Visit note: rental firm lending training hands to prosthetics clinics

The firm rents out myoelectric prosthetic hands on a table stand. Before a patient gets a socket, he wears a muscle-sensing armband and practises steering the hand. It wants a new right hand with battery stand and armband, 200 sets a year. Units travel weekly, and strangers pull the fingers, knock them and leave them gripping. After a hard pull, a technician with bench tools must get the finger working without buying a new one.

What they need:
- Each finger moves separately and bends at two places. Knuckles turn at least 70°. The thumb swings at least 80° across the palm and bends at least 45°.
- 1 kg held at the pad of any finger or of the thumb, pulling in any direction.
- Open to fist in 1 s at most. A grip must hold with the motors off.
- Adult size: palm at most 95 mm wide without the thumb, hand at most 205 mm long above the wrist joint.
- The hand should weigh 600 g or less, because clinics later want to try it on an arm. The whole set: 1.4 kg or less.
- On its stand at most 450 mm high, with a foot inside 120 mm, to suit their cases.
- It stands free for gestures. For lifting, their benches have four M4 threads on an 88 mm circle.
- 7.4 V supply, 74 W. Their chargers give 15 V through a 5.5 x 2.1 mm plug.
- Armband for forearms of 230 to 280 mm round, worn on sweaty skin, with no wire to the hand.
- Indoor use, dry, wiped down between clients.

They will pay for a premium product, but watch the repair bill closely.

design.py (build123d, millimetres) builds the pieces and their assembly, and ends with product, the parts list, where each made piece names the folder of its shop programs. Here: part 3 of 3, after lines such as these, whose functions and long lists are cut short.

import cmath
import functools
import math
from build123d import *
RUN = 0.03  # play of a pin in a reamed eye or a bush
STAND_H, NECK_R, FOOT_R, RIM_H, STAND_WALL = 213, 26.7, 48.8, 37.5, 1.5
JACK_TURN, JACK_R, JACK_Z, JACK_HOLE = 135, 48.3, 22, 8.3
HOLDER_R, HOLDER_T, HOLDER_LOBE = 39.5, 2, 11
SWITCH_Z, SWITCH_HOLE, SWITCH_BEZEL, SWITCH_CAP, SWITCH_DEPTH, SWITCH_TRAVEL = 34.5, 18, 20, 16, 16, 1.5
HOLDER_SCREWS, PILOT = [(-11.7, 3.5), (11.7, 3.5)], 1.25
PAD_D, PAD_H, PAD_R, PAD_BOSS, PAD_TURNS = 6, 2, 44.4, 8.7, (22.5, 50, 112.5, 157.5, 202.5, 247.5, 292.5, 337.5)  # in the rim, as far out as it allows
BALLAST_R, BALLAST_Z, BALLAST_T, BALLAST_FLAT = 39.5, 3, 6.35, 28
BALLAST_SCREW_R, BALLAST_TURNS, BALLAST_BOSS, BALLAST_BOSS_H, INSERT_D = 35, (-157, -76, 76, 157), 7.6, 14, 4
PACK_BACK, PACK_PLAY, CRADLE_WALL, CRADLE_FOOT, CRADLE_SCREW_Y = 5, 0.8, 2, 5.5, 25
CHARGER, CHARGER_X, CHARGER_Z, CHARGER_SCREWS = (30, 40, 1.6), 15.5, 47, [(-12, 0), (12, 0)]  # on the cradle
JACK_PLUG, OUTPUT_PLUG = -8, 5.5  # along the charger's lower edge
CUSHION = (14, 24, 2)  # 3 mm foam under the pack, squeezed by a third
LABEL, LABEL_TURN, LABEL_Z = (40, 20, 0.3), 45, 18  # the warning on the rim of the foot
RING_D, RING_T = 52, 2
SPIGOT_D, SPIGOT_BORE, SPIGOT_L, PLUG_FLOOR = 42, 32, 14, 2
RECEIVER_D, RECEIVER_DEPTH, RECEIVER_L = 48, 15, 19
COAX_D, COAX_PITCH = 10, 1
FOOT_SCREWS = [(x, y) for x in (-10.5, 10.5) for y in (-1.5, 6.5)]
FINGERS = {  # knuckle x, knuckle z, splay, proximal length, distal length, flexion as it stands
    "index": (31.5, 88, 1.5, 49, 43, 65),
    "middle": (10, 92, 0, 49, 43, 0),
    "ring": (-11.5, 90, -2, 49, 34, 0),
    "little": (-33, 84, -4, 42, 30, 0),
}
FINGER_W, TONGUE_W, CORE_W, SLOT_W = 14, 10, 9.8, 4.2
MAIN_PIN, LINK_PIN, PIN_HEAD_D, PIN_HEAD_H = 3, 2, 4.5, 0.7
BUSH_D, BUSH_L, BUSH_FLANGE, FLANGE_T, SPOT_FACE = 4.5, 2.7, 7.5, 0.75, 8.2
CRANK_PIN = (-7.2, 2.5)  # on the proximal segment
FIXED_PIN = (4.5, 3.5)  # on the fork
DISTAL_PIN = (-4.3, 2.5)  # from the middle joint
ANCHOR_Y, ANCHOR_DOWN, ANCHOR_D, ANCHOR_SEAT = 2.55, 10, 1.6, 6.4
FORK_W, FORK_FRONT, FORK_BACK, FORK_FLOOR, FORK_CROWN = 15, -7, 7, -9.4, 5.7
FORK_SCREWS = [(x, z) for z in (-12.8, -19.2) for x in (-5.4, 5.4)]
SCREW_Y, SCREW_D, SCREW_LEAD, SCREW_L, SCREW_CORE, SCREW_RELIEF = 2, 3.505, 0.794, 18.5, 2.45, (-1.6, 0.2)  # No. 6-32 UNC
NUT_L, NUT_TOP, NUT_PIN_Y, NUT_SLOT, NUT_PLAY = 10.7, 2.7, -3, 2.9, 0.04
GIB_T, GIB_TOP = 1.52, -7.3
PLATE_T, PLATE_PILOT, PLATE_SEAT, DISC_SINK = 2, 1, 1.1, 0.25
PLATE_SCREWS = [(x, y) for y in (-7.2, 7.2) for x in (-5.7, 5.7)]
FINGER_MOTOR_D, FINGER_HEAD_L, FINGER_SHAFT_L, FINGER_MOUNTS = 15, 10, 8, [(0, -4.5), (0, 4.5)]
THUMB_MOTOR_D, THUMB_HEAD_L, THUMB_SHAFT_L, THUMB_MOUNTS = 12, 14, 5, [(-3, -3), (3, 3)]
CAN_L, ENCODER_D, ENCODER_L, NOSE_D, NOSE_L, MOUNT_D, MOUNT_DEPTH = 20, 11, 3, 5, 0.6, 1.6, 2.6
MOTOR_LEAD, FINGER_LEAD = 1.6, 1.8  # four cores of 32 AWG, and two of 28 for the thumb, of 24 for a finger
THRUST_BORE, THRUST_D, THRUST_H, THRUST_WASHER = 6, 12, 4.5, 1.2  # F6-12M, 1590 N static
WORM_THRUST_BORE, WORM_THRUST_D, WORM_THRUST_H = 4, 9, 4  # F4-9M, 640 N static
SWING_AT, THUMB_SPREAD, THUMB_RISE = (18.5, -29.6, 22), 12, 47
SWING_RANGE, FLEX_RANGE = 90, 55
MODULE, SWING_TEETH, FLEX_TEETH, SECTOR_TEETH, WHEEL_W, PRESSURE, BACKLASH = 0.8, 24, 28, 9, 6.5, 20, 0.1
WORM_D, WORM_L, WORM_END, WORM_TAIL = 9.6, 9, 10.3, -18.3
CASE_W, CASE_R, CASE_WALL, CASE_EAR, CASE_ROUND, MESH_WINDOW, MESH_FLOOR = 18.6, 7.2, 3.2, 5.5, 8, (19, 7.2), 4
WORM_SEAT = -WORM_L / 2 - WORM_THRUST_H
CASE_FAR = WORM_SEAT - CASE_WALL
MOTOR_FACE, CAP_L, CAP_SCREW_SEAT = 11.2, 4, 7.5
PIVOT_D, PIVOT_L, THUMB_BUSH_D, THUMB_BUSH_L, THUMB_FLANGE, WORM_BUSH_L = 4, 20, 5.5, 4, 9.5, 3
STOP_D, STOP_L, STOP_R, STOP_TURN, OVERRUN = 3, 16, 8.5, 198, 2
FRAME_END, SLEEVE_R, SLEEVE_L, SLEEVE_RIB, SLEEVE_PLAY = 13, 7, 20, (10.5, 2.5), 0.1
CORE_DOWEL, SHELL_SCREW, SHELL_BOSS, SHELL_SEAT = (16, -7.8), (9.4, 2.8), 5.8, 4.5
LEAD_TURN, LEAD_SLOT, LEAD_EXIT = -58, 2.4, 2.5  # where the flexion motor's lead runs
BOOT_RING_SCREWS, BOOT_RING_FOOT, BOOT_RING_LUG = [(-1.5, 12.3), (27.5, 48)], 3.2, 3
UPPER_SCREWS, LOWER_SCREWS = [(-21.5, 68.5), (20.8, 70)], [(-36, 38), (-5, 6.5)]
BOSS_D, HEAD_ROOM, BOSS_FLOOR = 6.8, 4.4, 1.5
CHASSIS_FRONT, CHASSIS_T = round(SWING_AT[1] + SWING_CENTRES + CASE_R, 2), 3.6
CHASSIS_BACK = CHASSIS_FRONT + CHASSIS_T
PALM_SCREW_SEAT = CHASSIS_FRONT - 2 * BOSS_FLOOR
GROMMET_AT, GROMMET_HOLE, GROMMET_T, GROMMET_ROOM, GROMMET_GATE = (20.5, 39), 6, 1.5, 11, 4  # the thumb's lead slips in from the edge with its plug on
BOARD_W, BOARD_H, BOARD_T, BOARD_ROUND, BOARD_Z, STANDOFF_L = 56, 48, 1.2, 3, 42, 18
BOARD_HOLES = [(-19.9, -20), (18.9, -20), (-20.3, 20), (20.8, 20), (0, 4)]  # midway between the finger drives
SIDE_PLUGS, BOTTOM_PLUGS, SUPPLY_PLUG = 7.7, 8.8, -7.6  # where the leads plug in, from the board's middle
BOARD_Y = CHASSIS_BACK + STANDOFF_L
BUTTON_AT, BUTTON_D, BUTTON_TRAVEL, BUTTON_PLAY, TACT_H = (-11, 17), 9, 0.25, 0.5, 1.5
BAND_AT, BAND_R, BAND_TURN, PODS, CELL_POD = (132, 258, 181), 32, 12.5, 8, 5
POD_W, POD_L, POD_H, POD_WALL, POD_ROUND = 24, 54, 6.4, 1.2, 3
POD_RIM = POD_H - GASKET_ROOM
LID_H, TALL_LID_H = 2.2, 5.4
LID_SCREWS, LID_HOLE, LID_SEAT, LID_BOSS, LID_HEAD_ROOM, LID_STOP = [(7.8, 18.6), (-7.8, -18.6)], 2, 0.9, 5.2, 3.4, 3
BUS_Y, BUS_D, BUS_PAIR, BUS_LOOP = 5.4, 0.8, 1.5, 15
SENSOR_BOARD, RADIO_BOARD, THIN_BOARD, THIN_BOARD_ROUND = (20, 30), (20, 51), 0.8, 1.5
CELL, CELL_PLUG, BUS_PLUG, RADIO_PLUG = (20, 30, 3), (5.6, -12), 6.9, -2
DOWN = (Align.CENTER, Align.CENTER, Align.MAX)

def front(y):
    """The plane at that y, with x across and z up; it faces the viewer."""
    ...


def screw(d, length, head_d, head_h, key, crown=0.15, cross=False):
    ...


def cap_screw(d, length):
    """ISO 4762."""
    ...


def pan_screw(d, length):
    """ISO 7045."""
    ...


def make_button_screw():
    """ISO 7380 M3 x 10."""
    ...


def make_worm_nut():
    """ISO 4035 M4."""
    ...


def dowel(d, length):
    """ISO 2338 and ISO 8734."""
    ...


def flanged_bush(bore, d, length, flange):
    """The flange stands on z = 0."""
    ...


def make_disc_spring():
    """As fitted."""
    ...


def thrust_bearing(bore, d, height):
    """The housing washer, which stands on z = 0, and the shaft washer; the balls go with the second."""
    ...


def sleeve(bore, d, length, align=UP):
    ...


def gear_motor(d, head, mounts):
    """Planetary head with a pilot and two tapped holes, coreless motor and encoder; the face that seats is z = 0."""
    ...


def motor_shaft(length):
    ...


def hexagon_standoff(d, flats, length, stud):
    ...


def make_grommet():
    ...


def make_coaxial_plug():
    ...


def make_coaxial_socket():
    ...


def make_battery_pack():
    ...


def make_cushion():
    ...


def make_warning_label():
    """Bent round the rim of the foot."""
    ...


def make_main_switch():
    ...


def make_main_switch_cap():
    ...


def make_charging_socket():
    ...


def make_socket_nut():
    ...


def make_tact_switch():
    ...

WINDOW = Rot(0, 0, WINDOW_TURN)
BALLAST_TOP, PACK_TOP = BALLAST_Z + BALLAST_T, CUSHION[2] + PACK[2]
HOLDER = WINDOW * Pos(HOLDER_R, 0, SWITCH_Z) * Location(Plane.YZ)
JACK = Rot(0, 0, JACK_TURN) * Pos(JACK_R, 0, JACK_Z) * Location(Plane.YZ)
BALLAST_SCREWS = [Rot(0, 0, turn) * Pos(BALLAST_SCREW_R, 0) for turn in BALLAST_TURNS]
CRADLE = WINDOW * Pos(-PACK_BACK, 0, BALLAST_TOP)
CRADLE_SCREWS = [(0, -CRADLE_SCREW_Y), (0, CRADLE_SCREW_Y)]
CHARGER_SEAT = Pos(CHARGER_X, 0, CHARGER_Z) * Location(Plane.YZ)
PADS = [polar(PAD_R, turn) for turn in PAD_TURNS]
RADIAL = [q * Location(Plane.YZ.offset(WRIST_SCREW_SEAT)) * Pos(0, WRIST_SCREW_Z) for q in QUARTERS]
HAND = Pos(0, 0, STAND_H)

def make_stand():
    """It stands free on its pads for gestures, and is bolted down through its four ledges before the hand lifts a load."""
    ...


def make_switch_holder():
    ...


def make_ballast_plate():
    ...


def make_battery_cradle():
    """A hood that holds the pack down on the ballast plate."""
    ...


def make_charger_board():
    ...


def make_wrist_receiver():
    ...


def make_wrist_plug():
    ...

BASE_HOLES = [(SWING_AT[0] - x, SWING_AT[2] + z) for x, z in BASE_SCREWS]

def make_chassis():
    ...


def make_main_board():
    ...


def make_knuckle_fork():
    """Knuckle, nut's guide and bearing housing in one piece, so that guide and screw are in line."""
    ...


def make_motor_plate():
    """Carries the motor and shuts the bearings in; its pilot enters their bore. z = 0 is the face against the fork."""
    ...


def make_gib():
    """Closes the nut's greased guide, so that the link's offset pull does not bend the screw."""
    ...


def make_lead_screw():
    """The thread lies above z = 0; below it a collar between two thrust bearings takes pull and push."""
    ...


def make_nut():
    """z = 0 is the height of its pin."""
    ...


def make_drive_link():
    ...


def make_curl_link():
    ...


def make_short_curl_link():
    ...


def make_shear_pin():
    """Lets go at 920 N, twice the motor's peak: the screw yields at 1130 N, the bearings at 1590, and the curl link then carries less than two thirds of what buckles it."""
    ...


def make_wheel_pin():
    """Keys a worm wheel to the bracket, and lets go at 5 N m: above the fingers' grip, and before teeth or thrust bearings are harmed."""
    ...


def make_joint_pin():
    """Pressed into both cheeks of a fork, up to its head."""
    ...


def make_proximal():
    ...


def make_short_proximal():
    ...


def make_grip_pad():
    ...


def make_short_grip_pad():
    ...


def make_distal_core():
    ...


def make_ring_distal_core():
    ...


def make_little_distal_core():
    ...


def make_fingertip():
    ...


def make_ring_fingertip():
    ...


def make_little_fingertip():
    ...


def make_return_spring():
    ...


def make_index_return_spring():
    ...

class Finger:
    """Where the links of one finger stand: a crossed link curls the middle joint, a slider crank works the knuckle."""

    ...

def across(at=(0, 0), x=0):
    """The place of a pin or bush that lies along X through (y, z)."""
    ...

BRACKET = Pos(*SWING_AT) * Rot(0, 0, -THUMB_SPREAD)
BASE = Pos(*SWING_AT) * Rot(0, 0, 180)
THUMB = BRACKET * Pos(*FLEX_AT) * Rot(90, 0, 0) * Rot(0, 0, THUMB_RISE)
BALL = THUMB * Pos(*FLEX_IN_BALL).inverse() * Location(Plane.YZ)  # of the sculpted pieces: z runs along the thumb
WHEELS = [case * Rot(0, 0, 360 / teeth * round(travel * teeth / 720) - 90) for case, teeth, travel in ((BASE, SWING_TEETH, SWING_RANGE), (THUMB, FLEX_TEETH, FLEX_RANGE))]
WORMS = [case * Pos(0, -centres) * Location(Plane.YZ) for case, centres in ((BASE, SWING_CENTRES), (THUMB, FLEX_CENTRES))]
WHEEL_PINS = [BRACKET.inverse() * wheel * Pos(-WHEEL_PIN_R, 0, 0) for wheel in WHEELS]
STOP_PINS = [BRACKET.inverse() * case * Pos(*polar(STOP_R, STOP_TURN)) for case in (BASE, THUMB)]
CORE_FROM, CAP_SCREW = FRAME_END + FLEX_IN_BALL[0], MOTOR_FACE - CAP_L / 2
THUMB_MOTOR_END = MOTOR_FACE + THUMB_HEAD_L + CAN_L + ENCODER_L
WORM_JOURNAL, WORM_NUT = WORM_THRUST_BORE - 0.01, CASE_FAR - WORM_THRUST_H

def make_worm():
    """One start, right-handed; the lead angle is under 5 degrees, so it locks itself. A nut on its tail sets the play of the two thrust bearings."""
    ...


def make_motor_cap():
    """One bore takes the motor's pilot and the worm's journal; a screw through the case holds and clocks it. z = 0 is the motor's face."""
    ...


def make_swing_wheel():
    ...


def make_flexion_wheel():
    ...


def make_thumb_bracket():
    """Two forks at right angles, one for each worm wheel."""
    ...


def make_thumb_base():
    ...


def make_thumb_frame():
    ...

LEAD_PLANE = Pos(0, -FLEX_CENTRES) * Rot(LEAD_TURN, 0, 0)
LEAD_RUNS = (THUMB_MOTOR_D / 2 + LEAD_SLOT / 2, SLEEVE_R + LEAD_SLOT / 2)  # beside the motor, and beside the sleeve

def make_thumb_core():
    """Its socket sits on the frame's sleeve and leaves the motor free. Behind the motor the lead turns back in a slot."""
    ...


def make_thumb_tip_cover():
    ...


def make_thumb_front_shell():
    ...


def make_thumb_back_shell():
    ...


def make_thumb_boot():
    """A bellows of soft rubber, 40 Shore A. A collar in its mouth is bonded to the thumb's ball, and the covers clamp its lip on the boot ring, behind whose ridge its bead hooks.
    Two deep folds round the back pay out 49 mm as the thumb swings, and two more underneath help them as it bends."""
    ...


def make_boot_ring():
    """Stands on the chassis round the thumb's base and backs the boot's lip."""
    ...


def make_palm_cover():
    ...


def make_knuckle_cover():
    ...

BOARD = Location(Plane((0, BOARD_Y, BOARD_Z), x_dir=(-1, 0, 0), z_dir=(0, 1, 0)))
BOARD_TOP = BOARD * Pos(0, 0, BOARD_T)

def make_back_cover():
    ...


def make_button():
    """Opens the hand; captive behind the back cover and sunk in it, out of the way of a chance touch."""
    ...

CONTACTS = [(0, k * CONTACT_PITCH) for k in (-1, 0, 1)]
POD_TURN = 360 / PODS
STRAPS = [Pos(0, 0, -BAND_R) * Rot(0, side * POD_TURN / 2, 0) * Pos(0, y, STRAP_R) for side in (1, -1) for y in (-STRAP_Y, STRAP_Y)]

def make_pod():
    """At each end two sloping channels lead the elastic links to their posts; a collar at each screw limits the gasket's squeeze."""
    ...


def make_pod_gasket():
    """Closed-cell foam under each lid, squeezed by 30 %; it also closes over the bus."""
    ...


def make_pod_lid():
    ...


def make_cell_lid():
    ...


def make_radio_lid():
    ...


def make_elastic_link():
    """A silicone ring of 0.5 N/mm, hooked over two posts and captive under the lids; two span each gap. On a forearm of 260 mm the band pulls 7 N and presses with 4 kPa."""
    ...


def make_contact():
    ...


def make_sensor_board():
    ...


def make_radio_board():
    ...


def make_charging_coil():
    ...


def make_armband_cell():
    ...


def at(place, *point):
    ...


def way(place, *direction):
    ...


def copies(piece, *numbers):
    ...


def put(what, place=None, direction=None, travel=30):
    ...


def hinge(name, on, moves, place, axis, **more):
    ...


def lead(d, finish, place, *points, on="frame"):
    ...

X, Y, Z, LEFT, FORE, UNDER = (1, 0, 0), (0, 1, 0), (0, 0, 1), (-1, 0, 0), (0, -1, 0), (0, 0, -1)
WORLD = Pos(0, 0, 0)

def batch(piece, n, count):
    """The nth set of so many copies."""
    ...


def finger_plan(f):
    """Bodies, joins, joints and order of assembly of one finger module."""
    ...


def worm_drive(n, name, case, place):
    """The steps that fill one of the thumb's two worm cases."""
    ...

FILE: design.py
def thumb_plan():
    base, thumb = HAND * BASE, HAND * THUMB
    cases = [(1, "swing", "Thumb base-1", base), (2, "flexion", "Thumb frame-1", thumb)]
    pins = [*copies("Thumb shaft", 1, 2), *copies("Wheel pin", 1, 2), *copies("Stop pin", 1, 2)]
    return {
        "bodies": {"thumb bracket": ["Thumb bracket-1", "Swing wheel-1", "Flexion wheel-1", *pins],
                   "thumb": ["Thumb frame-1", "Flexion motor-1", "Motor cap-2", "Cap screw-2", *batch("Plate screw", 2 * len(FINGERS) + 2, 2), "Worm bush-2", *batch("Worm housing washer", 2, 2),
                             *batch("Thumb bush", 2, 2), "Thumb core-1", "Core dowel-1", "Thumb tip cover-1", "Thumb front shell-1", "Thumb back shell-1", "Shell insert-1", "Shell screw-1"],
                   **{f"{name} worm": [f"Worm-{n}", f"Worm nut-{n}", f"{name.title()} motor shaft-1", *batch("Worm shaft washer", n, 2)] for n, name, case, place in cases}},
        "joins": [[pin, "Thumb bracket-1", "press"] for pin in pins]
        + [[bush, case, "press"] for n, name, case, place in cases for bush in (f"Worm bush-{n}", *batch("Thumb bush", n, 2))]
        + [["Core dowel-1", "Thumb frame-1", "press"], ["Core dowel-1", "Thumb core-1", "press"], ["Thumb tip cover-1", "Thumb core-1", "overmould"]]
        + [["Shell insert-1", "Thumb front shell-1", "press"]]  # melted in with a hot tip
        + [[f"Worm nut-{n}", f"Worm-{n}", "glue"] for n in (1, 2)]  # thread-locking adhesive
        + [["Thumb boot-1", f"Thumb {side} shell-1", "glue"] for side in ("front", "back")],
        "joints": [hinge("thumb swing", "frame", "thumb bracket", base, UNDER, range=[0, SWING_RANGE]),
                   hinge("thumb flexion", "thumb bracket", "thumb", thumb, Z, range=[0, FLEX_RANGE], after={"thumb swing": 70, "index knuckle": -FINGERS["index"][5]}),
                   hinge("swing worm", "frame", "swing worm", HAND * WORMS[0], Z), hinge("flexion worm", "thumb", "flexion worm", HAND * WORMS[1], Z)],
        "stops": [{"joint": f"thumb {name}", "at": end, "between": [f"Stop pin-{n}", case]}
                  for (n, name, case, place), travel in zip(cases, (SWING_RANGE, FLEX_RANGE)) for end in (-OVERRUN, travel + OVERRUN)],
        "couples": [{"follows": f"{name} worm", "drive": f"thumb {name}", "ratio": teeth, "between": [f"Worm-{n}", f"{name.title()} wheel-1"]}
                    for (n, name, case, place), teeth in zip(cases, (SWING_TEETH, FLEX_TEETH))],
        # 0.11 N m (0.2 at the current limit) x 24 or 28 x 33 % through the worm. A tooth carries 90 N (160): 50 MPa (90) at its root.
        "drives": [{"joint": "thumb swing", "by": ["Swing motor-1", "Swing motor shaft-1"], "rated": 0.85, "peak": 1.5, "speed": 105},
                   {"joint": "thumb flexion", "by": ["Flexion motor-1", "Flexion motor shaft-1"], "rated": 1.0, "peak": 1.8, "speed": 70}],
        "order": [
            *(group for case in cases for group in worm_drive(*case)),
            {"group": "thumb tip", "steps": [put("Thumb core-1"), put("Thumb tip cover-1", thumb, X, 70)]},
            {"group": "thumb", "steps": [put("@flexion drive"), put("@thumb tip", thumb, X, 50), put("Core dowel-1", thumb, Z)]},
            {"group": "front shell", "steps": [put("Thumb front shell-1"), put("Shell insert-1", thumb, UNDER)]},
            {"group": "thumb module", "steps": [put("Thumb bracket-1"), put("Swing wheel-1", BRACKET, LEFT), put("Flexion wheel-1", BRACKET, X), put("Wheel pin-1", base, Z), put("Wheel pin-2", thumb, Z),
                                                put("@swing drive", base, FORE), put(["Thumb shaft-1", "Stop pin-1"], base, Z), put("@thumb", thumb, FORE, 40), put(["Thumb shaft-2", "Stop pin-2"], thumb, Z, 40),
                                                put("@front shell", thumb, Z, 40), put("Thumb back shell-1", thumb, UNDER, 40), put("Shell screw-1", thumb, UNDER, 40)]}],
    }


def armband_plan(pods):
    lids = ["@radio lid", *copies("Pod lid", *range(1, CELL_POD)), "@cell lid", *copies("Pod lid", *range(CELL_POD, PODS - 1))]
    numbers = range(1, PODS + 1)
    return {
        "joins": [[contact, f"{seat}-{n}", join] for n in numbers for contact in batch("Contact", n, 3) for seat, join in (("Pod", "glue"), ("Sensor board", "solder"))]  # the glue keeps sweat out
        + [["Armband cell-1", "Cell lid-1", "glue"], ["Charging coil-1", "Radio lid-1", "glue"]],
        "order": [
            *({"group": f"pod {n}", "steps": [put(f"Pod-{n}"), put(f"Sensor board-{n}", pod, Z), put(batch("Contact", n, 3), pod, UNDER)]} for n, pod in zip(numbers, pods)),
            {"group": "cell lid", "steps": [put("Cell lid-1"), put("Armband cell-1", pods[CELL_POD], UNDER)]},
            {"group": "radio lid", "steps": [put("Radio lid-1"), put("Charging coil-1", pods[0], UNDER)]},
            *(put(f"@pod {n}", pod, Z) for n, pod in zip(numbers, pods)), *(put(batch("Elastic link", n, 2), pod * STRAPS[0], Z) for n, pod in zip(numbers, pods)),
            *(put(f"Pod gasket-{n}", pod, Z) for n, pod in zip(numbers, pods)),
            put("Radio board-1", pods[0], Z), *(put(lid, pod, Z) for lid, pod in zip(lids, pods)),
            *(put(batch("Tapping screw", n + 2, 2), pod, Z) for n, pod in zip(numbers, pods))],
    }


def hand_plan(fingers):
    return {
        "bodies": {"switch cap": ["Main switch cap-1"], "button": ["Button-1", "Tact switch plunger-1"]},
        "joins": [["Wrist receiver-1", "Stand-1", "glue"], ["Main switch-1", "Switch holder-1", "snap"], ["Grommet-1", "Chassis-1", "snap"], ["Cushion-1", "Ballast plate-1", "glue"], ["Warning label-1", "Stand-1", "glue"], ["Tact switch-1", "Main board-1", "solder"],
                  *([pad, "Stand-1", "glue"] for pad in batch("Foot pad", 1, len(PADS))),
                  *([f"Stand insert-{n}", "Stand-1", "press"] for n in (1, 2, 3, 4))],  # melted in with a hot tip
        "joints": [hinge("main switch", "frame", "switch cap", HOLDER, UNDER, type="slide", range=[0, SWITCH_TRAVEL]),
                   hinge("open button", "frame", "button", HAND * BOARD_TOP * Pos(*BUTTON_AT), UNDER, type="slide", range=[-BUTTON_PLAY, BUTTON_TRAVEL])],  # in its free play the button lifts off the plunger
        "order": [
            {"group": "wrist", "steps": [put("Wrist plug-1"), put("Coaxial plug-1", WORLD, UNDER)]},
            {"group": "board", "steps": [put("Main board-1"), put(["Tact switch-1", "Tact switch plunger-1"], WORLD, Y)]},
            {"group": "back", "steps": [put("Back cover-1"), put("Button-1", WORLD, FORE, 50)]},
            {"group": "hand", "steps": [
                put("Chassis-1"), put("Grommet-1", WORLD, FORE, 10), put(copies("Standoff", 1, 2, 3, 4, 5), WORLD, Y),
                put("Boot ring-1", WORLD, FORE), put(copies("Cover screw", 10, 11), WORLD, FORE), put("@thumb module", WORLD, FORE), put(copies("Base screw", 1, 2, 3), WORLD, Y),
                *({"put": [f"@{f.name} module"], "path": [[0, 25, 0], [0, 0, 90]]} for f in fingers), put(copies("Gib", 1, 2, 3, 4), WORLD, Y), put(batch("Module screw", 1, len(FINGERS) * len(FORK_SCREWS)), WORLD, Y),
                put("@wrist", WORLD, UNDER), put(copies("Wrist screw", 1, 2, 3, 4), WORLD, UNDER), put("@board", WORLD, Y), put("Cover screw-1", WORLD, Y),
                {"put": ["Thumb boot-1"], "in_place": "threaded"},  # stretched over the thumb
                {"put": ["Knuckle cover-1"], "path": [[0, -18, 0], [-100, 0, 0]]}, {"put": ["Palm cover-1"], "path": [[0, -10, 0], [0, -5, 2.5], [0, -11, 2.5], [-100, 0, 0]]},
                put(copies("Cover screw", 2, 3, 4, 5), WORLD, FORE, 70), put("@back", WORLD, Y, 50), put(copies("Cover screw", 6, 7, 8, 9), WORLD, Y)]},
            {"group": "receiver", "steps": [put("Wrist receiver-1"), put("Coaxial socket-1", WORLD, Z)]},
            {"group": "switch", "steps": [put("Switch holder-1"), put(["Main switch-1", "Main switch cap-1"], HOLDER, Z)]},
            {"group": "battery", "steps": [put("Ballast plate-1"), put("Cushion-1", WORLD, Z), put("Battery pack-1", WORLD, Z), put("Battery cradle-1", WORLD, Z, 80), put(copies("Stand screw", 9, 10), WORLD, Z, 80),
                                           put("Charger board-1", CRADLE, X), put(copies("Tapping screw", 3, 4), CRADLE, X)]},
            put("Stand-1"), put(copies("Stand insert", 1, 2, 3, 4), WORLD, UNDER), put(batch("Foot pad", 1, len(PADS)), WORLD, UNDER), put("Warning label-1", Rot(0, 0, LABEL_TURN), LEFT), put("@receiver", WORLD, Z), put("Charging socket-1", JACK, Z),
            {"put": ["Socket nut-1"], "path": [way(JACK, 0, 0, -14), [0, 0, -40]]}, put("@switch", HOLDER, Z, 40), put(copies("Tapping screw", 1, 2), HOLDER, Z),
            put("@battery", WORLD, UNDER, 90), put(copies("Stand screw", 5, 6, 7, 8), WORLD, UNDER), put("@hand", WORLD, Z),
            *(put(f"Stand screw-{n}", place, Z) for n, place in enumerate(RADIAL, 1))],
    }


def thumb_lead():
    """Out of the motor's end, back along the core, past the back ear, over both axes with a loop for each, and through the grommet."""
    low, high = LEAD_RUNS
    sleeve_end, side = FRAME_END + SLEEVE_L, -CASE_W / 2 - 1
    runs = [lead(MOTOR_LEAD, "grey rubber", HAND * THUMB * LEAD_PLANE, (THUMB_MOTOR_END, -LEAD_EXIT, 0, *X), (THUMB_MOTOR_END + 5.4, (low - LEAD_EXIT) / 2, 0, *Y), (THUMB_MOTOR_END, low, 0, *LEFT),
                 (sleeve_end + 6, low, 0, *LEFT), (sleeve_end + 1, high, 0, *LEFT), (FRAME_END + 7, high, 0, *LEFT), (FRAME_END, high + 3.3, 0, -1, 0.5, 0), on="thumb"),
            lead(MOTOR_LEAD, "", HAND * THUMB, (6, -9, side, -1, 0.1, 0), (-3, -6.8, side, -1, 0.5, 0), (-7.5, 0, side, *Y), (-4, 8, side, 0.8, 1, 0), on="thumb"),
            lead(MOTOR_LEAD, "", HAND * BRACKET, (12, 3, 17, -0.7, -1, 0), (2, -3, 15, *LEFT), on="thumb bracket"),
            lead(MOTOR_LEAD, "", HAND, (15, -24, 37, 0.3, 1, 0), *((GROMMET_AT[0], y, GROMMET_AT[1], *Y) for y in (-11, 6)), (27, 12.5, 41, *X), (34, 13.5, 45, *Z),
                 (BOARD_W / 2, BOARD_Y + BOARD_T + 1, BOARD_Z + SIDE_PLUGS, *LEFT))]
    return runs[0] | {"through": [point for run in runs for point in run["through"]]}


def bus_lead(pod, following, side):
    """Three cores from socket to socket, folded along the gap: the loop lets it open by 15 mm, for a forearm of 310."""
    y, z, edge = BUS_Y + side * BUS_PAIR, POD_RIM - BUS_D / 2, POD_W / 2
    half = [(BUS_PLUG, y, POD_WALL + THIN_BOARD + 1, *Z), (edge - 2, y, z, *X), (edge - 0.5, y, z, *X), (edge + 1.4, y + side * 3, z, 0, side, 0), (edge + 0.6, y + side * (BUS_LOOP - 2.6), z, 0, side, 0)]
    runs = [lead(BUS_D, "black rubber", pod, *half, (edge + 3, y + side * BUS_LOOP, z - 1, 1, 0, -math.tan(math.pi / PODS))),
            lead(BUS_D, "", following, *((-x, v, w, a, -b, -c) for x, v, w, a, b, c in half[::-1]))]
    return runs[0] | {"through": [point for run in runs for point in run["through"]]}

def wiring(fingers, pods):
    """Supply wires, six-core motor leads and the armband's bus; each ends in a keyed plug."""
    top, red, black, grey = BALLAST_TOP + PACK_TOP, "red rubber", "black rubber", "grey rubber"
    wrist, plugs, edge = STAND_H - RECEIVER_L - 2, BOARD_Y + BOARD_T + 1, BOARD_W / 2
    upper, lower, bottom, tab = BOARD_Z + SIDE_PLUGS, BOARD_Z - SIDE_PLUGS, BOARD_Z - BOARD_H / 2, HOLDER_R - SWITCH_DEPTH - 3
    face, (head, foot) = CHARGER_X + CHARGER[2] + 1 - PACK_BACK, (BALLAST_TOP + CHARGER_Z + side * (CHARGER[1] / 2 - 1) for side in (1, -1))
    index, middle, ring, little = (at(HAND.inverse() * f.motor, 0, ENCODER_D / 2, -FINGER_HEAD_L - CAN_L - ENCODER_L / 2) for f in fingers)
    board_top = POD_WALL + THIN_BOARD
    return [
        lead(3.5, black, WINDOW, (-PACK_BACK, 0, top, *Z), (face / 2 - 2, 0, top + 12, *X), (face + 1, 0, top, *UNDER), (face + 0.8, 0, head, *UNDER)),
        *(lead(1.3, colour, WINDOW, (13 - JACK_R, y, JACK_Z, *X), (-23 + y, -14, JACK_Z, 0.3, -1, 0), (-5, -26 + y, JACK_Z, *X), (face, -16 + y, JACK_Z, *Y), (face, JACK_PLUG + y / 2, foot, *Z))
          for colour, y in ((red, -1.5), (black, 1.5))),
        lead(2, red, WINDOW, (face + 0.1, OUTPUT_PLUG - 2, foot, *UNDER), (face + 3, 0, SWITCH_Z - 10, 1, -1, 0), (tab, -3.5, SWITCH_Z - 2.4, *Z)),
        lead(2, red, WINDOW, (tab, 3.5, SWITCH_Z + 2.4, *Z), (18, 6, top + 10, *Z), (0, -2.5, wrist, *Z)),
        lead(2, black, WINDOW, (face + 0.1, OUTPUT_PLUG + 2, foot, *UNDER), (face, 15, foot - 12, *Y), (face, 22, foot, *Z), (9, 17, top + 10, *Z), (0, 2.5, wrist, *Z)),
        *(lead(1.8, colour, HAND, (x, 1, RING_T, *Z), (x, 8, 9, 0, 1, 0.2), (x, plugs, bottom, *Z), (x, plugs, BOARD_Z + SUPPLY_PLUG, *Z)) for colour, x in ((red, 1.2), (black, -1.2))),
        lead(FINGER_LEAD, grey, HAND, (*index, 0.2, 1, 0.3), (32, 12.6, 22, 0.4, 0, 1), (34.5, 13.5, 29, *Z), (edge, plugs, lower, *LEFT)),
        lead(FINGER_LEAD, grey, HAND, (*middle, 0, 0.3, -1), (10, 12.5, 11, *Y), (BOTTOM_PLUGS, plugs, bottom, *Z)),
        lead(FINGER_LEAD, grey, HAND, (*ring, 0, 0.3, -1), (-9, 12.5, 10.5, *Y), (-BOTTOM_PLUGS, plugs, bottom, *Z)),
        lead(FINGER_LEAD, grey, HAND, (*little, -0.2, 1, 0.3), (-31, 12.6, 19, -0.5, 0, 1), (-35, 11.5, 28, *Z), (-36, 14.2, 42, *Z), (-edge, plugs, upper, *X)),
        lead(MOTOR_LEAD, grey, HAND, (SWING_AT[0] - THUMB_MOTOR_END, -14, 24, *LEFT), (-38.3, -5, 26, 0, 1, 0.1), (-38.3, 8, 30, 0.1, 1, 0.5), (-edge, plugs, lower, *X)),
        thumb_lead(),
        *(bus_lead(pod, following, side) for pod, following in zip(pods, pods[1:]) for side in (-1, 1)),
        lead(BUS_D, black, pods[0], (-BUS_PLUG, BUS_Y, board_top + 1, 0, -1, 1), (-BUS_PLUG, -8, 4.8, *FORE), (0, -13, 4.8, *X), (BUS_PLUG, -8, 4.8, *Y), (BUS_PLUG, RADIO_PLUG, POD_H - 1, 0, 1, 0.5)),
        *(lead(BUS_D, colour, pods[CELL_POD] * Pos(shift, shift), (-BUS_PLUG, 13, POD_H + TALL_LID_H - POD_WALL - CELL[2], 0, -1, -1), (-3, 0, 5.5, *FORE), (0, -11, 5.5, *X), (*CELL_PLUG, board_top + 1, *UNDER))
          for colour, shift in ((red, -0.5), (black, 0.5))),
    ]


def made(material, finish, *names, **more):
    return {name: {"folder": name.lower().replace(" ", "_"), "material": material, "finish": finish, **more} for name in names}


def thread(male, d, pitch, start, end):
    return {"male": male, "d": d, "pitch": pitch, "from": list(start), "to": list(end)}


def motor_unit(name, d, mounts, rating, grams):
    sold_as = f"coreless planetary gear motor {d} mm with magnetic encoder and six-core lead with plug, 7.4 V {rating}"
    return {name: {"bought": sold_as, "material": "steel", "finish": "steel", "grams": grams, "threads": [thread(False, MOUNT_D, 0.35, (x, y, 0), (x, y, -MOUNT_DEPTH)) for x, y in mounts]},
            f"{name} shaft": {"bought": sold_as, "material": "steel", "finish": "steel", "grams": 0.5}}


if __name__ == "__main__":
    fingers = index, middle, ring, little = [Finger(name) for name in FINGERS]
    base, thumb, bracket, board_top = HAND * BASE, HAND * THUMB, HAND * BRACKET, HAND * BOARD_TOP
    skin, worms = HAND * BALL, [HAND * worm for worm in WORMS]
    worm_motors = [worm * Pos(0, 0, MOTOR_FACE) * Rot(0, 180, 0) for worm in worms]
    pods = [Pos(*BAND_AT) * Rot(0, 90 + BAND_TURN + POD_TURN * k, 0) * Pos(0, 0, BAND_R) for k in range(PODS)]
    lids = [pod * Pos(0, 0, POD_H) for pod in pods]
    upside_down = Rot(180, 0, 0)
    both_ways = (upside_down, WORLD)
    worm_seats = [worm * seat for worm in worms for seat in (Pos(0, 0, WORM_SEAT), Pos(0, 0, CASE_FAR) * upside_down)]

    fork, plate, lead_screw, nut, drive_link, gib = make_knuckle_fork(), make_motor_plate(), make_lead_screw(), make_nut(), make_drive_link(), make_gib()
    segment, pad, coupler, core, tip, spring = make_proximal(), make_grip_pad(), make_curl_link(), make_distal_core(), make_fingertip(), make_return_spring()
    finger_fuse, wheel_fuse, joint_pin, worm, cap = make_shear_pin(), make_wheel_pin(), make_joint_pin(), make_worm(), make_motor_cap()
    pod, lid, gasket, strap, contact, sensor_board = make_pod(), make_pod_lid(), make_pod_gasket(), make_elastic_link(), make_contact(), make_sensor_board()
    finger_motor, finger_shaft = gear_motor(FINGER_MOTOR_D, FINGER_HEAD_L, FINGER_MOUNTS), motor_shaft(FINGER_SHAFT_L)
    thumb_motor, thumb_shaft = gear_motor(THUMB_MOTOR_D, THUMB_HEAD_L, THUMB_MOUNTS), motor_shaft(THUMB_SHAFT_L)
    housing_washer, shaft_washer = thrust_bearing(THRUST_BORE, THRUST_D, THRUST_H)
    worm_housing_washer, worm_shaft_washer = thrust_bearing(WORM_THRUST_BORE, WORM_THRUST_D, WORM_THRUST_H)
    finger_bush, thumb_bush = flanged_bush(MAIN_PIN, BUSH_D, BUSH_L, BUSH_FLANGE), flanged_bush(PIVOT_D, THUMB_BUSH_D, THUMB_BUSH_L, THUMB_FLANGE)
    worm_bush, worm_nut, disc, standoff = sleeve(WORM_THRUST_BORE + RUN, THUMB_BUSH_D, WORM_BUSH_L), make_worm_nut(), make_disc_spring(), hexagon_standoff(2, 4, STANDOFF_L, 3)
    fixed_pin, distal_pin, nut_pin, pivot, stop_pin = dowel(LINK_PIN, FINGER_W), dowel(LINK_PIN, TONGUE_W), dowel(LINK_PIN, 6), dowel(PIVOT_D, PIVOT_L), dowel(STOP_D, STOP_L)
    motor_screw, plate_screw, module_screw, base_screw, wrist_screw, stand_screw = cap_screw(MOUNT_D, 3), cap_screw(MOUNT_D, 6), cap_screw(2, 18), cap_screw(2, 8), cap_screw(3, 10), make_button_screw()
    anchor_screw, cover_screw, short_screw, tapping_screw = pan_screw(ANCHOR_D, 12), pan_screw(2, 6), pan_screw(2, 4), screw(1.6, 6, 3, 1.3, 1.6, crown=0.5, cross=True)
    stand_insert, foot_pad = sleeve(3, INSERT_D, 4, DOWN), sleeve(0, PAD_D, PAD_H, DOWN)

    assembly = Compound(children=[
        WORLD * make_stand(),  # Stand-1
        WINDOW * Pos(0, 0, BALLAST_Z) * make_ballast_plate(),  # Ballast plate-1
        CRADLE * make_cushion(),  # Cushion-1
        CRADLE * Pos(0, 0, CUSHION[2]) * make_battery_pack(),  # Battery pack-1
        CRADLE * make_battery_cradle(),  # Battery cradle-1
        HOLDER * make_switch_holder(),  # Switch holder-1
        HOLDER * make_main_switch(),  # Main switch-1
        HOLDER * make_main_switch_cap(),  # Main switch cap-1
        *[HOLDER * Pos(*spot) * tapping_screw for spot in HOLDER_SCREWS],  # Tapping screw
        CRADLE * CHARGER_SEAT * make_charger_board(),  # Charger board-1
        *[CRADLE * CHARGER_SEAT * Pos(*spot, CHARGER[2]) * tapping_screw for spot in CHARGER_SCREWS],  # Tapping screw
        JACK * make_charging_socket(),  # Charging socket-1
        JACK * Pos(0, 0, -STAND_WALL) * upside_down * make_socket_nut(),  # Socket nut-1
        *[WINDOW * place * Pos(0, 0, BALLAST_TOP) * upside_down * stand_insert for place in BALLAST_SCREWS],  # Stand insert
        *[Pos(*spot, PAD_H) * foot_pad for spot in PADS],  # Foot pad
        Rot(0, 0, LABEL_TURN) * make_warning_label(),  # Warning label-1
        *[HAND * place * stand_screw for place in RADIAL],  # Stand screw
        *[WINDOW * place * Pos(0, 0, BALLAST_Z) * upside_down * stand_screw for place in BALLAST_SCREWS],  # Stand screw
        *[CRADLE * Pos(*spot, CRADLE_FOOT) * stand_screw for spot in CRADLE_SCREWS],  # Stand screw
        HAND * make_wrist_receiver(),  # Wrist receiver-1
        HAND * make_coaxial_socket(),  # Coaxial socket-1
        HAND * make_wrist_plug(),  # Wrist plug-1
        HAND * make_coaxial_plug(),  # Coaxial plug-1
        *[HAND * Pos(*spot, -PLUG_FLOOR) * upside_down * wrist_screw for spot in FOOT_SCREWS],  # Wrist screw
        HAND * make_chassis(),  # Chassis-1
        HAND * Location(front(CHASSIS_FRONT)) * Pos(*GROMMET_AT) * make_grommet(),  # Grommet-1
        *[HAND * BOARD * Pos(*spot, -STANDOFF_L) * standoff for spot in BOARD_HOLES],  # Standoff
        HAND * BOARD * make_main_board(),  # Main board-1
        board_top * Pos(*BUTTON_AT) * make_tact_switch(),  # Tact switch-1
        board_top * Pos(*BUTTON_AT, TACT_H) * sleeve(0, 2, 1, DOWN),  # Tact switch plunger-1
        board_top * Pos(*BUTTON_AT, TACT_H) * make_button(),  # Button-1
        HAND * make_palm_cover(),  # Palm cover-1
        HAND * make_knuckle_cover(),  # Knuckle cover-1
        HAND * make_back_cover(),  # Back cover-1
        board_top * Pos(*BOARD_HOLES[4]) * cover_screw,  # Cover screw-1
        *[HAND * Location(front(PALM_SCREW_SEAT)) * Pos(*spot) * cover_screw for spot in UPPER_SCREWS + LOWER_SCREWS],  # Cover screw
        *[board_top * Pos(*spot, BOSS_FLOOR) * cover_screw for spot in BOARD_HOLES[:4]],  # Cover screw
        HAND * make_boot_ring(),  # Boot ring-1
        *[HAND * Location(front(CHASSIS_FRONT - BOOT_RING_FOOT)) * Pos(*spot) * cover_screw for spot in BOOT_RING_SCREWS],  # Cover screw
        *[f.fork * fork for f in fingers],  # Knuckle fork
        *[f.plate * plate for f in fingers],  # Motor plate
        *[f.motor * Pos(*spot) * upside_down * plate_screw for f in fingers for spot in PLATE_SCREWS],  # Plate screw
        *[f.motor * Pos(*spot, PLATE_SEAT) * motor_screw for f in fingers for spot in FINGER_MOUNTS],  # Motor screw
        *[f.fork * Location(front(FORK_BACK + GIB_T)) * gib for f in fingers],  # Gib
        *[f.fork * Pos(x, FORK_BACK + GIB_T, z) * Rot(-90, 0, 0) * module_screw for f in fingers for x, z in FORK_SCREWS],  # Module screw
        *[f.motor * finger_motor for f in fingers],  # Finger motor
        *[f.motor * finger_shaft for f in fingers],  # Finger motor shaft
        *[f.screw * lead_screw for f in fingers],  # Lead screw
        *[seat * housing_washer for f in fingers for seat in f.thrust],  # Thrust housing washer
        *[seat * shaft_washer for f in fingers for seat in f.thrust],  # Thrust shaft washer
        *[f.plate * Pos(0, 0, PLATE_PILOT - DISC_SINK) * disc for f in fingers],  # Disc spring
        *[f.nut * nut for f in fingers],  # Nut
        *[f.nut * across((NUT_PIN_Y, 0), -3) * nut_pin for f in fingers],  # Nut pin
        *[f.link * drive_link for f in fingers],  # Drive link
        *[f.proximal * across(CRANK_PIN) * finger_fuse for f in fingers],  # Shear pin
        *[joint * across(x=FINGER_W / 2) * joint_pin for f in fingers for joint in (f.fork, f.joint)],  # Joint pin
        *[f.fork * across(FIXED_PIN, -FINGER_W / 2) * fixed_pin for f in fingers],  # Fixed pin
        *[f.distal * across(DISTAL_PIN, -TONGUE_W / 2) * distal_pin for f in fingers],  # Distal pin
        *[f.joint * across((ANCHOR_Y, -ANCHOR_DOWN), ANCHOR_SEAT) * anchor_screw for f in fingers],  # Anchor screw
        *[f.proximal * across() * side * Pos(0, 0, TONGUE_W / 2 - FLANGE_T) * finger_bush for f in fingers for side in both_ways],  # Finger bush
        *[f.proximal * segment for f in (index, middle, ring)],  # Proximal
        little.proximal * make_short_proximal(),  # Short proximal-1
        *[f.pad * pad for f in (index, middle, ring)],  # Grip pad
        little.pad * make_short_grip_pad(),  # Short grip pad-1
        *[f.curl_link * coupler for f in (index, middle, ring)],  # Curl link
        little.curl_link * make_short_curl_link(),  # Short curl link-1
        index.spring * make_index_return_spring(),  # Index return spring-1
        *[f.spring * spring for f in (middle, ring, little)],  # Return spring
        *[f.distal * core for f in (index, middle)],  # Distal core
        ring.distal * make_ring_distal_core(),  # Ring distal core-1
        little.distal * make_little_distal_core(),  # Little distal core-1
        *[f.distal * tip for f in (index, middle)],  # Fingertip
        ring.distal * make_ring_fingertip(),  # Ring fingertip-1
        little.distal * make_little_fingertip(),  # Little fingertip-1
        base * make_thumb_base(),  # Thumb base-1
        *[HAND * Pos(x, CHASSIS_BACK, z) * Rot(-90, 0, 0) * base_screw for x, z in BASE_HOLES],  # Base screw
        bracket * make_thumb_bracket(),  # Thumb bracket-1
        *[case * Pos(0, 0, -PIVOT_L / 2) * pivot for case in (base, thumb)],  # Thumb shaft
        *[case * side * Pos(0, 0, CASE_W / 2) * thumb_bush for case in (base, thumb) for side in both_ways],  # Thumb bush
        HAND * WHEELS[0] * make_swing_wheel(),  # Swing wheel-1
        HAND * WHEELS[1] * make_flexion_wheel(),  # Flexion wheel-1
        *[bracket * place * wheel_fuse for place in WHEEL_PINS],  # Wheel pin
        *[bracket * place * Pos(0, 0, -STOP_L / 2) * stop_pin for place in STOP_PINS],  # Stop pin
        *[place * worm for place in worms],  # Worm
        *[place * Pos(0, 0, CASE_FAR) * worm_bush for place in worms],  # Worm bush
        *[seat * worm_housing_washer for seat in worm_seats],  # Worm housing washer
        *[seat * worm_shaft_washer for seat in worm_seats],  # Worm shaft washer
        *[place * Pos(0, 0, WORM_NUT) * upside_down * worm_nut for place in worms],  # Worm nut
        *[place * cap for place in worm_motors],  # Motor cap
        *[place * Pos(*spot, CAP_L) * plate_screw for place in worm_motors for spot in THUMB_MOUNTS],  # Plate screw
        *[place * Pos(0, CAP_SCREW_SEAT, CAP_SCREW) * Rot(-90, 0, 0) * short_screw for place in worms],  # Cap screw
        worm_motors[0] * thumb_motor,  # Swing motor-1
        worm_motors[0] * thumb_shaft,  # Swing motor shaft-1
        worm_motors[1] * thumb_motor,  # Flexion motor-1
        worm_motors[1] * thumb_shaft,  # Flexion motor shaft-1
        thumb * make_thumb_frame(),  # Thumb frame-1
        skin * make_thumb_core(),  # Thumb core-1
        thumb * Pos(*CORE_DOWEL, -7) * dowel(LINK_PIN, 14),  # Core dowel-1
        skin * make_thumb_tip_cover(),  # Thumb tip cover-1
        skin * make_thumb_front_shell(),  # Thumb front shell-1
        skin * make_thumb_back_shell(),  # Thumb back shell-1
        thumb * Pos(*SHELL_SCREW) * upside_down * sleeve(2, 3, 3, DOWN),  # Shell insert-1
        thumb * Pos(*SHELL_SCREW, -SHELL_SEAT) * upside_down * base_screw,  # Shell screw-1
        HAND * make_thumb_boot(),  # Thumb boot-1
        *[place * pod for place in pods],  # Pod
        *[place * Pos(*spot) * contact for place in pods for spot in CONTACTS],  # Contact
        *[place * Pos(0, 0, POD_WALL) * sensor_board for place in pods],  # Sensor board
        *[place * seat * strap for place in pods for seat in STRAPS[:2]],  # Elastic link
        *[place * Pos(0, 0, POD_RIM) * gasket for place in pods],  # Pod gasket
        *[place * lid for place in lids[1:CELL_POD] + lids[CELL_POD + 1:]],  # Pod lid
        lids[0] * make_radio_board(),  # Radio board-1
        lids[0] * make_radio_lid(),  # Radio lid-1
        lids[0] * Pos(0, 0, TALL_LID_H - POD_WALL) * make_charging_coil(),  # Charging coil-1
        lids[CELL_POD] * Pos(0, 0, TALL_LID_H - POD_WALL) * make_armband_cell(),  # Armband cell-1
        lids[CELL_POD] * make_cell_lid(),  # Cell lid-1
        *[place * Pos(*spot, LID_SEAT + THIN_BOARD * (place is lids[0])) * tapping_screw for place in lids for spot in LID_SCREWS],  # Tapping screw
    ])

    plans = [*map(finger_plan, fingers), thumb_plan(), hand_plan(fingers), armband_plan(pods)]
    GREY, SOFT, BLACK = "#46484c paint", "#46484c plastic", "#1e1f22 plastic"
    knuckles = lambda *angles: {f"{f.name} knuckle": angle - f.flexion for f, angle in zip(fingers, angles)}
    screw_bearing = {"bought": "miniature thrust ball bearing F6-12M, 6 x 12 x 4.5", "material": "steel", "finish": "steel"}
    worm_bearing = {"bought": "miniature thrust ball bearing F4-9M, 4 x 9 x 4", "material": "steel", "finish": "steel"}
    main_switch = {"bought": "round snap-in latching push switch, hole 18, 10 A 24 V, with 4.8 mm tabs", "material": "PA6", "finish": "#3a3c40 plastic"}
    tact_switch = {"bought": "tactile switch 5.2 x 5.2 x 1.5, surface mount, 3.4 N", "material": "PA6", "finish": "steel"}
    thumb_unit = (THUMB_MOTOR_D, THUMB_MOUNTS, "4 W, 50:1, 430 rpm idle, 0.11 N m at 0.9 A", 22)

    product = {
        "name": "Myoelectric prosthetic hand on its stand",
        "yearly": 200,
        "pieces": {
            **made("PA12", GREY, "Stand", "Switch holder", "Palm cover", "Knuckle cover", "Back cover", "Button", "Thumb front shell", "Thumb back shell"),
            **made("PA12", SOFT, "Battery cradle", "Distal core", "Ring distal core", "Little distal core", "Thumb core", "Boot ring"),
            **made("PA12", BLACK, "Pod", "Pod lid", "Radio lid", "Cell lid"),
            **made("silicone", SOFT, "Fingertip", "Ring fingertip", "Little fingertip", "Thumb tip cover"),
            **made("rubber CR", SOFT, "Thumb boot"),
            **made("rubber NBR", SOFT, "Grip pad", "Short grip pad"),
            **made("silicone", BLACK, "Elastic link"),
            **made("foam", BLACK, "Pod gasket"),
            **made("aluminium 7075-T6", "#4a4d52 anodised aluminium", "Knuckle fork", "Proximal", "Short proximal", "Thumb base", "Thumb bracket", "Thumb frame"),
            **made("aluminium 6061-T6", "aluminium", "Chassis", "Wrist plug", "Wrist receiver"),
            **made("aluminium 7075-T6", "aluminium", "Motor plate"),
            **made("mild steel S235", "blackened steel", "Ballast plate"),
            **made("stainless steel 303", "stainless steel", "Lead screw", threads=[thread(True, SCREW_D, SCREW_LEAD, (0, 0, SCREW_RELIEF[1]), (0, 0, SCREW_L))]),
            **made("phosphor bronze", "bronze", "Nut", threads=[thread(False, SCREW_D, SCREW_LEAD, (0, SCREW_Y, NUT_TOP), (0, SCREW_Y, NUT_TOP - NUT_L))]),
            **made("phosphor bronze", "bronze", "Swing wheel", "Flexion wheel", "Motor cap"),
            **made("stainless steel 420", "stainless steel", "Worm", threads=[thread(True, 4, 0.7, (0, 0, WORM_TAIL), (0, 0, WORM_NUT + 0.5))]),
            **made("stainless steel 303", "stainless steel", "Joint pin"),
            **made("stainless steel 304", "stainless steel", "Drive link", "Gib"),
            **made("stainless steel 420", "stainless steel", "Curl link", "Short curl link"),
            **made("stainless steel 316", "gold", "Contact"),
            **made("stainless spring steel 301", "stainless steel", "Return spring", "Index return spring"),
            **made("brass C360", "brass", "Shear pin", "Wheel pin"),
            **made("FR4", "green plastic", "Main board", "Charger board", "Sensor board", "Radio board"),
            **motor_unit("Finger motor", FINGER_MOTOR_D, FINGER_MOUNTS, "6 W, 22:1, 960 rpm idle, 0.11 N m at 1.9 A", 30), **motor_unit("Swing motor", *thumb_unit), **motor_unit("Flexion motor", *thumb_unit),
            "Thrust housing washer": screw_bearing | {"grams": 0.8}, "Thrust shaft washer": screw_bearing | {"grams": 1.4},
            "Worm housing washer": worm_bearing | {"grams": 0.5}, "Worm shaft washer": worm_bearing | {"grams": 0.8},
            "Disc spring": {"bought": "disc spring DIN 2093 B, 10 x 5.2 x 0.4, 209 N", "material": "spring steel", "finish": "blackened steel", "grams": 0.18, "flexible": True},
            **{name: {"bought": f"{size}, bearing polymer", "material": "acetal (POM)", "finish": "dark grey plastic"} for name, size in {
                "Finger bush": "flanged plain bush 3 x 4.5 x 2.7, flange 7.5", "Thumb bush": "flanged plain bush 4 x 5.5 x 4, flange 9.5", "Worm bush": "plain sleeve bush 4 x 5.5 x 3"}.items()},
            "Warning label": {"bought": "self-adhesive anodised aluminium label 40 x 20 x 0.3, print sealed in the oxide: BOLT DOWN BEFORE LIFTING WITH THE HAND OR PULLING AT IT", "material": "aluminium", "finish": "aluminium"},
            **{name: {"bought": size} for name, size in {
                "Stop pin": "ISO2338 3x16", "Core dowel": "ISO2338 2x14", "Motor screw": "ISO4762 M1.6x3", "Plate screw": "ISO4762 M1.6x6", "Module screw": "ISO4762 M2x18", "Base screw": "ISO4762 M2x8",
                "Shell screw": "ISO4762 M2x8", "Wrist screw": "ISO4762 M3x10", "Cover screw": "ISO7045 M2x6", "Cap screw": "ISO7045 M2x4", "Anchor screw": "ISO7045 M1.6x12", "Worm nut": "ISO4035 M4",
                "Tapping screw": "TAPPING 1.6x6", "Stand insert": "INSERT M3x4", "Shell insert": "INSERT M2x3", "Foot pad": "FOOT 6x2", "Charging socket": "JACK 5.5x2.1"}.items()},
            "Stand screw": {"bought": "ISO7380 M3x10", "finish": "stainless steel"},
            "Socket nut": {"bought": "panel nut M8 x 1", "material": "brass", "finish": "nickel", "threads": [thread(False, 8, 1, (0, 0, 0), (0, 0, 2))]},
            "Standoff": {"bought": "male-female hexagon standoff M2 x 18 + 3, 4 across flats, brass", "material": "brass", "finish": "brass",
                         "threads": [thread(True, 2, 0.4, (0, 0, 0), (0, 0, -3)), thread(False, 2, 0.4, (0, 0, STANDOFF_L), (0, 0, STANDOFF_L - 5))]},
            "Grommet": {"bought": "rubber grommet for a 6 mm hole, 6 x 4, 1.5 mm panel", "material": "rubber", "finish": "black rubber", "grams": 0.23},
            **{name: {"bought": f"hardened dowel pin {d} m6 x {length}, steel, ISO 8734", "material": "bearing steel 100Cr6", "finish": "steel"}
               for name, d, length in (("Nut pin", 2, 6), ("Distal pin", 2, 10), ("Fixed pin", 2, 14), ("Thumb shaft", PIVOT_D, PIVOT_L))},
            "Coaxial plug": {"bought": "coaxial wrist plug, 4 contacts in two pairs, 12 A 12 V, with leads and a keyed plug", "material": "brass", "finish": "gold", "grams": 4,
                             "threads": [thread(True, COAX_D, COAX_PITCH, (0, 0, -PLUG_FLOOR), (0, 0, RING_T))]},
            "Coaxial socket": {"bought": "coaxial wrist socket, 4 contacts in two pairs, 12 A 12 V, with leads and a keyed plug", "material": "PA6", "finish": "black plastic", "grams": 5,
                               "threads": [thread(True, COAX_D, COAX_PITCH, (0, 0, -RECEIVER_DEPTH), (0, 0, -RECEIVER_L - 2))]},
            "Battery pack": {"bought": "lithium-ion battery pack 2S 18650, 7.4 V 2.2 Ah, with protection board, 15 A fuse, thermistor and a keyed plug", "material": "steel", "finish": "blue plastic", "grams": 98},
            "Cushion": {"bought": "self-adhesive foam pad 14 x 24 x 3", "material": "foam", "finish": "black rubber", "grams": 0.2},
            "Armband cell": {"bought": "lithium polymer pouch cell 302030, 3.7 V 150 mAh, with protection board, thermistor and a keyed plug", "material": "aluminium", "finish": "aluminium", "grams": 4},
            "Charging coil": {"bought": "receiver coil 20 x 28 x 1 for wireless charging, with ferrite sheet and two contact pads", "material": "FR4", "finish": "black plastic", "grams": 1.8},
            "Main switch": main_switch | {"grams": 5}, "Main switch cap": main_switch | {"grams": 1},
            "Tact switch": tact_switch | {"grams": 0.1}, "Tact switch plunger": tact_switch | {"grams": 0.01},
        },
        "bodies": {"frame": ["Stand-1"], **{name: members for plan in plans for name, members in plan.get("bodies", {}).items()}},
        **{key: [entry for plan in plans for entry in plan.get(key, [])] for key in ("joins", "joints", "loops", "couples", "springs", "drives", "order")},
        # 7.4 V, 15 A: battery pack (protection, fuse) > charger board > main switch, which stops all drives > coaxial wrist connector > main board J7 and its 10 A slow fuse.
        # All six motors at rated torque take 4 x 1.9 + 2 x 0.9 = 9.4 A. Their limits add up to 13.3 A, so the controller caps the total at 10 A and the fingers tighten in turn. The screws and worms then hold the grip without current, so there are no brakes.
        # Bridges, each with its current read by the controller: U1 index J1, U2 middle J2, U3 ring J3 and U4 little J4, limited to 2.5 A; U5 thumb swing J5 and U6 thumb flexion J6, to 1.65 A.
        # Each motor has one six-core lead: winding (2), encoder supply (2), encoder A and B. At a third of its current it finds zero on metal: the nut on its guide's end wall, the thumb on its stop pins.
        # 3.3 V, 0.1 A: regulator U8 > radio controller U7, the open button SW1, the buzzer that warns of a low battery, and the six encoders.
        # 15 V, 0.7 A: charging socket > fuse and blocking diode > charger, 8.4 V 1 A, which bears 32 V and reads the pack's thermistor.
        # Armband, 3.7 V, 15 mA: cell > a bus of six cores (cell, switched supply, ground, I2C, thermistor) > eight amplifier boards and the radio board, which reaches the hand.
        # Off the arm, and while it is charged, the radio board switches the amplifiers off and sleeps on 10 uA.
        # A pad charges the cell through the coil under the radio lid; two spring contacts on the radio board touch the coil.
        "cables": wiring(fingers, pods),
        "slings": [["Thumb boot-1", "frame", "thumb"]],  # clamped between the covers and the boot ring, and bonded to the thumb's ball
        "stands": False,  # for work with a load the stand is bolted down through its four ledges
        "mounted": copies("Pod", *range(1, PODS + 1)),  # not bolted but worn: the elastic links hold the pods round the forearm
        "tools": [{"on": "Fingertip-2", "at": at(middle.distal, 0, -10, 36), "payload_kg": 1}, {"on": "Thumb tip cover-1", "at": at(skin, 8, 0, 76), "payload_kg": 1}],
        "spec": {"grams": 1230, "volts": 7.4, "watts": 74},
        "show": [{"move": knuckles(0, 0, 0, 0), "seconds": 0.8},
                 {"move": knuckles(80, 80, 80, 80), "seconds": 1},
                 {"move": knuckles(0, 0, 80, 80), "seconds": 0.8},
                 {"move": knuckles(0, 0, 0, 0) | {"thumb swing": 70}, "seconds": 0.9},
                 {"move": knuckles(46, 30, 18, 10) | {"thumb flexion": 25}, "seconds": 0.8},
                 {"move": knuckles(0, 0, 0, 0) | {"thumb flexion": 40}, "seconds": 0.7},
                 {"move": {"thumb swing": 0, "thumb flexion": 0}, "seconds": 0.7},
                 {"move": {"index knuckle": 0}, "seconds": 0.7}],
    }
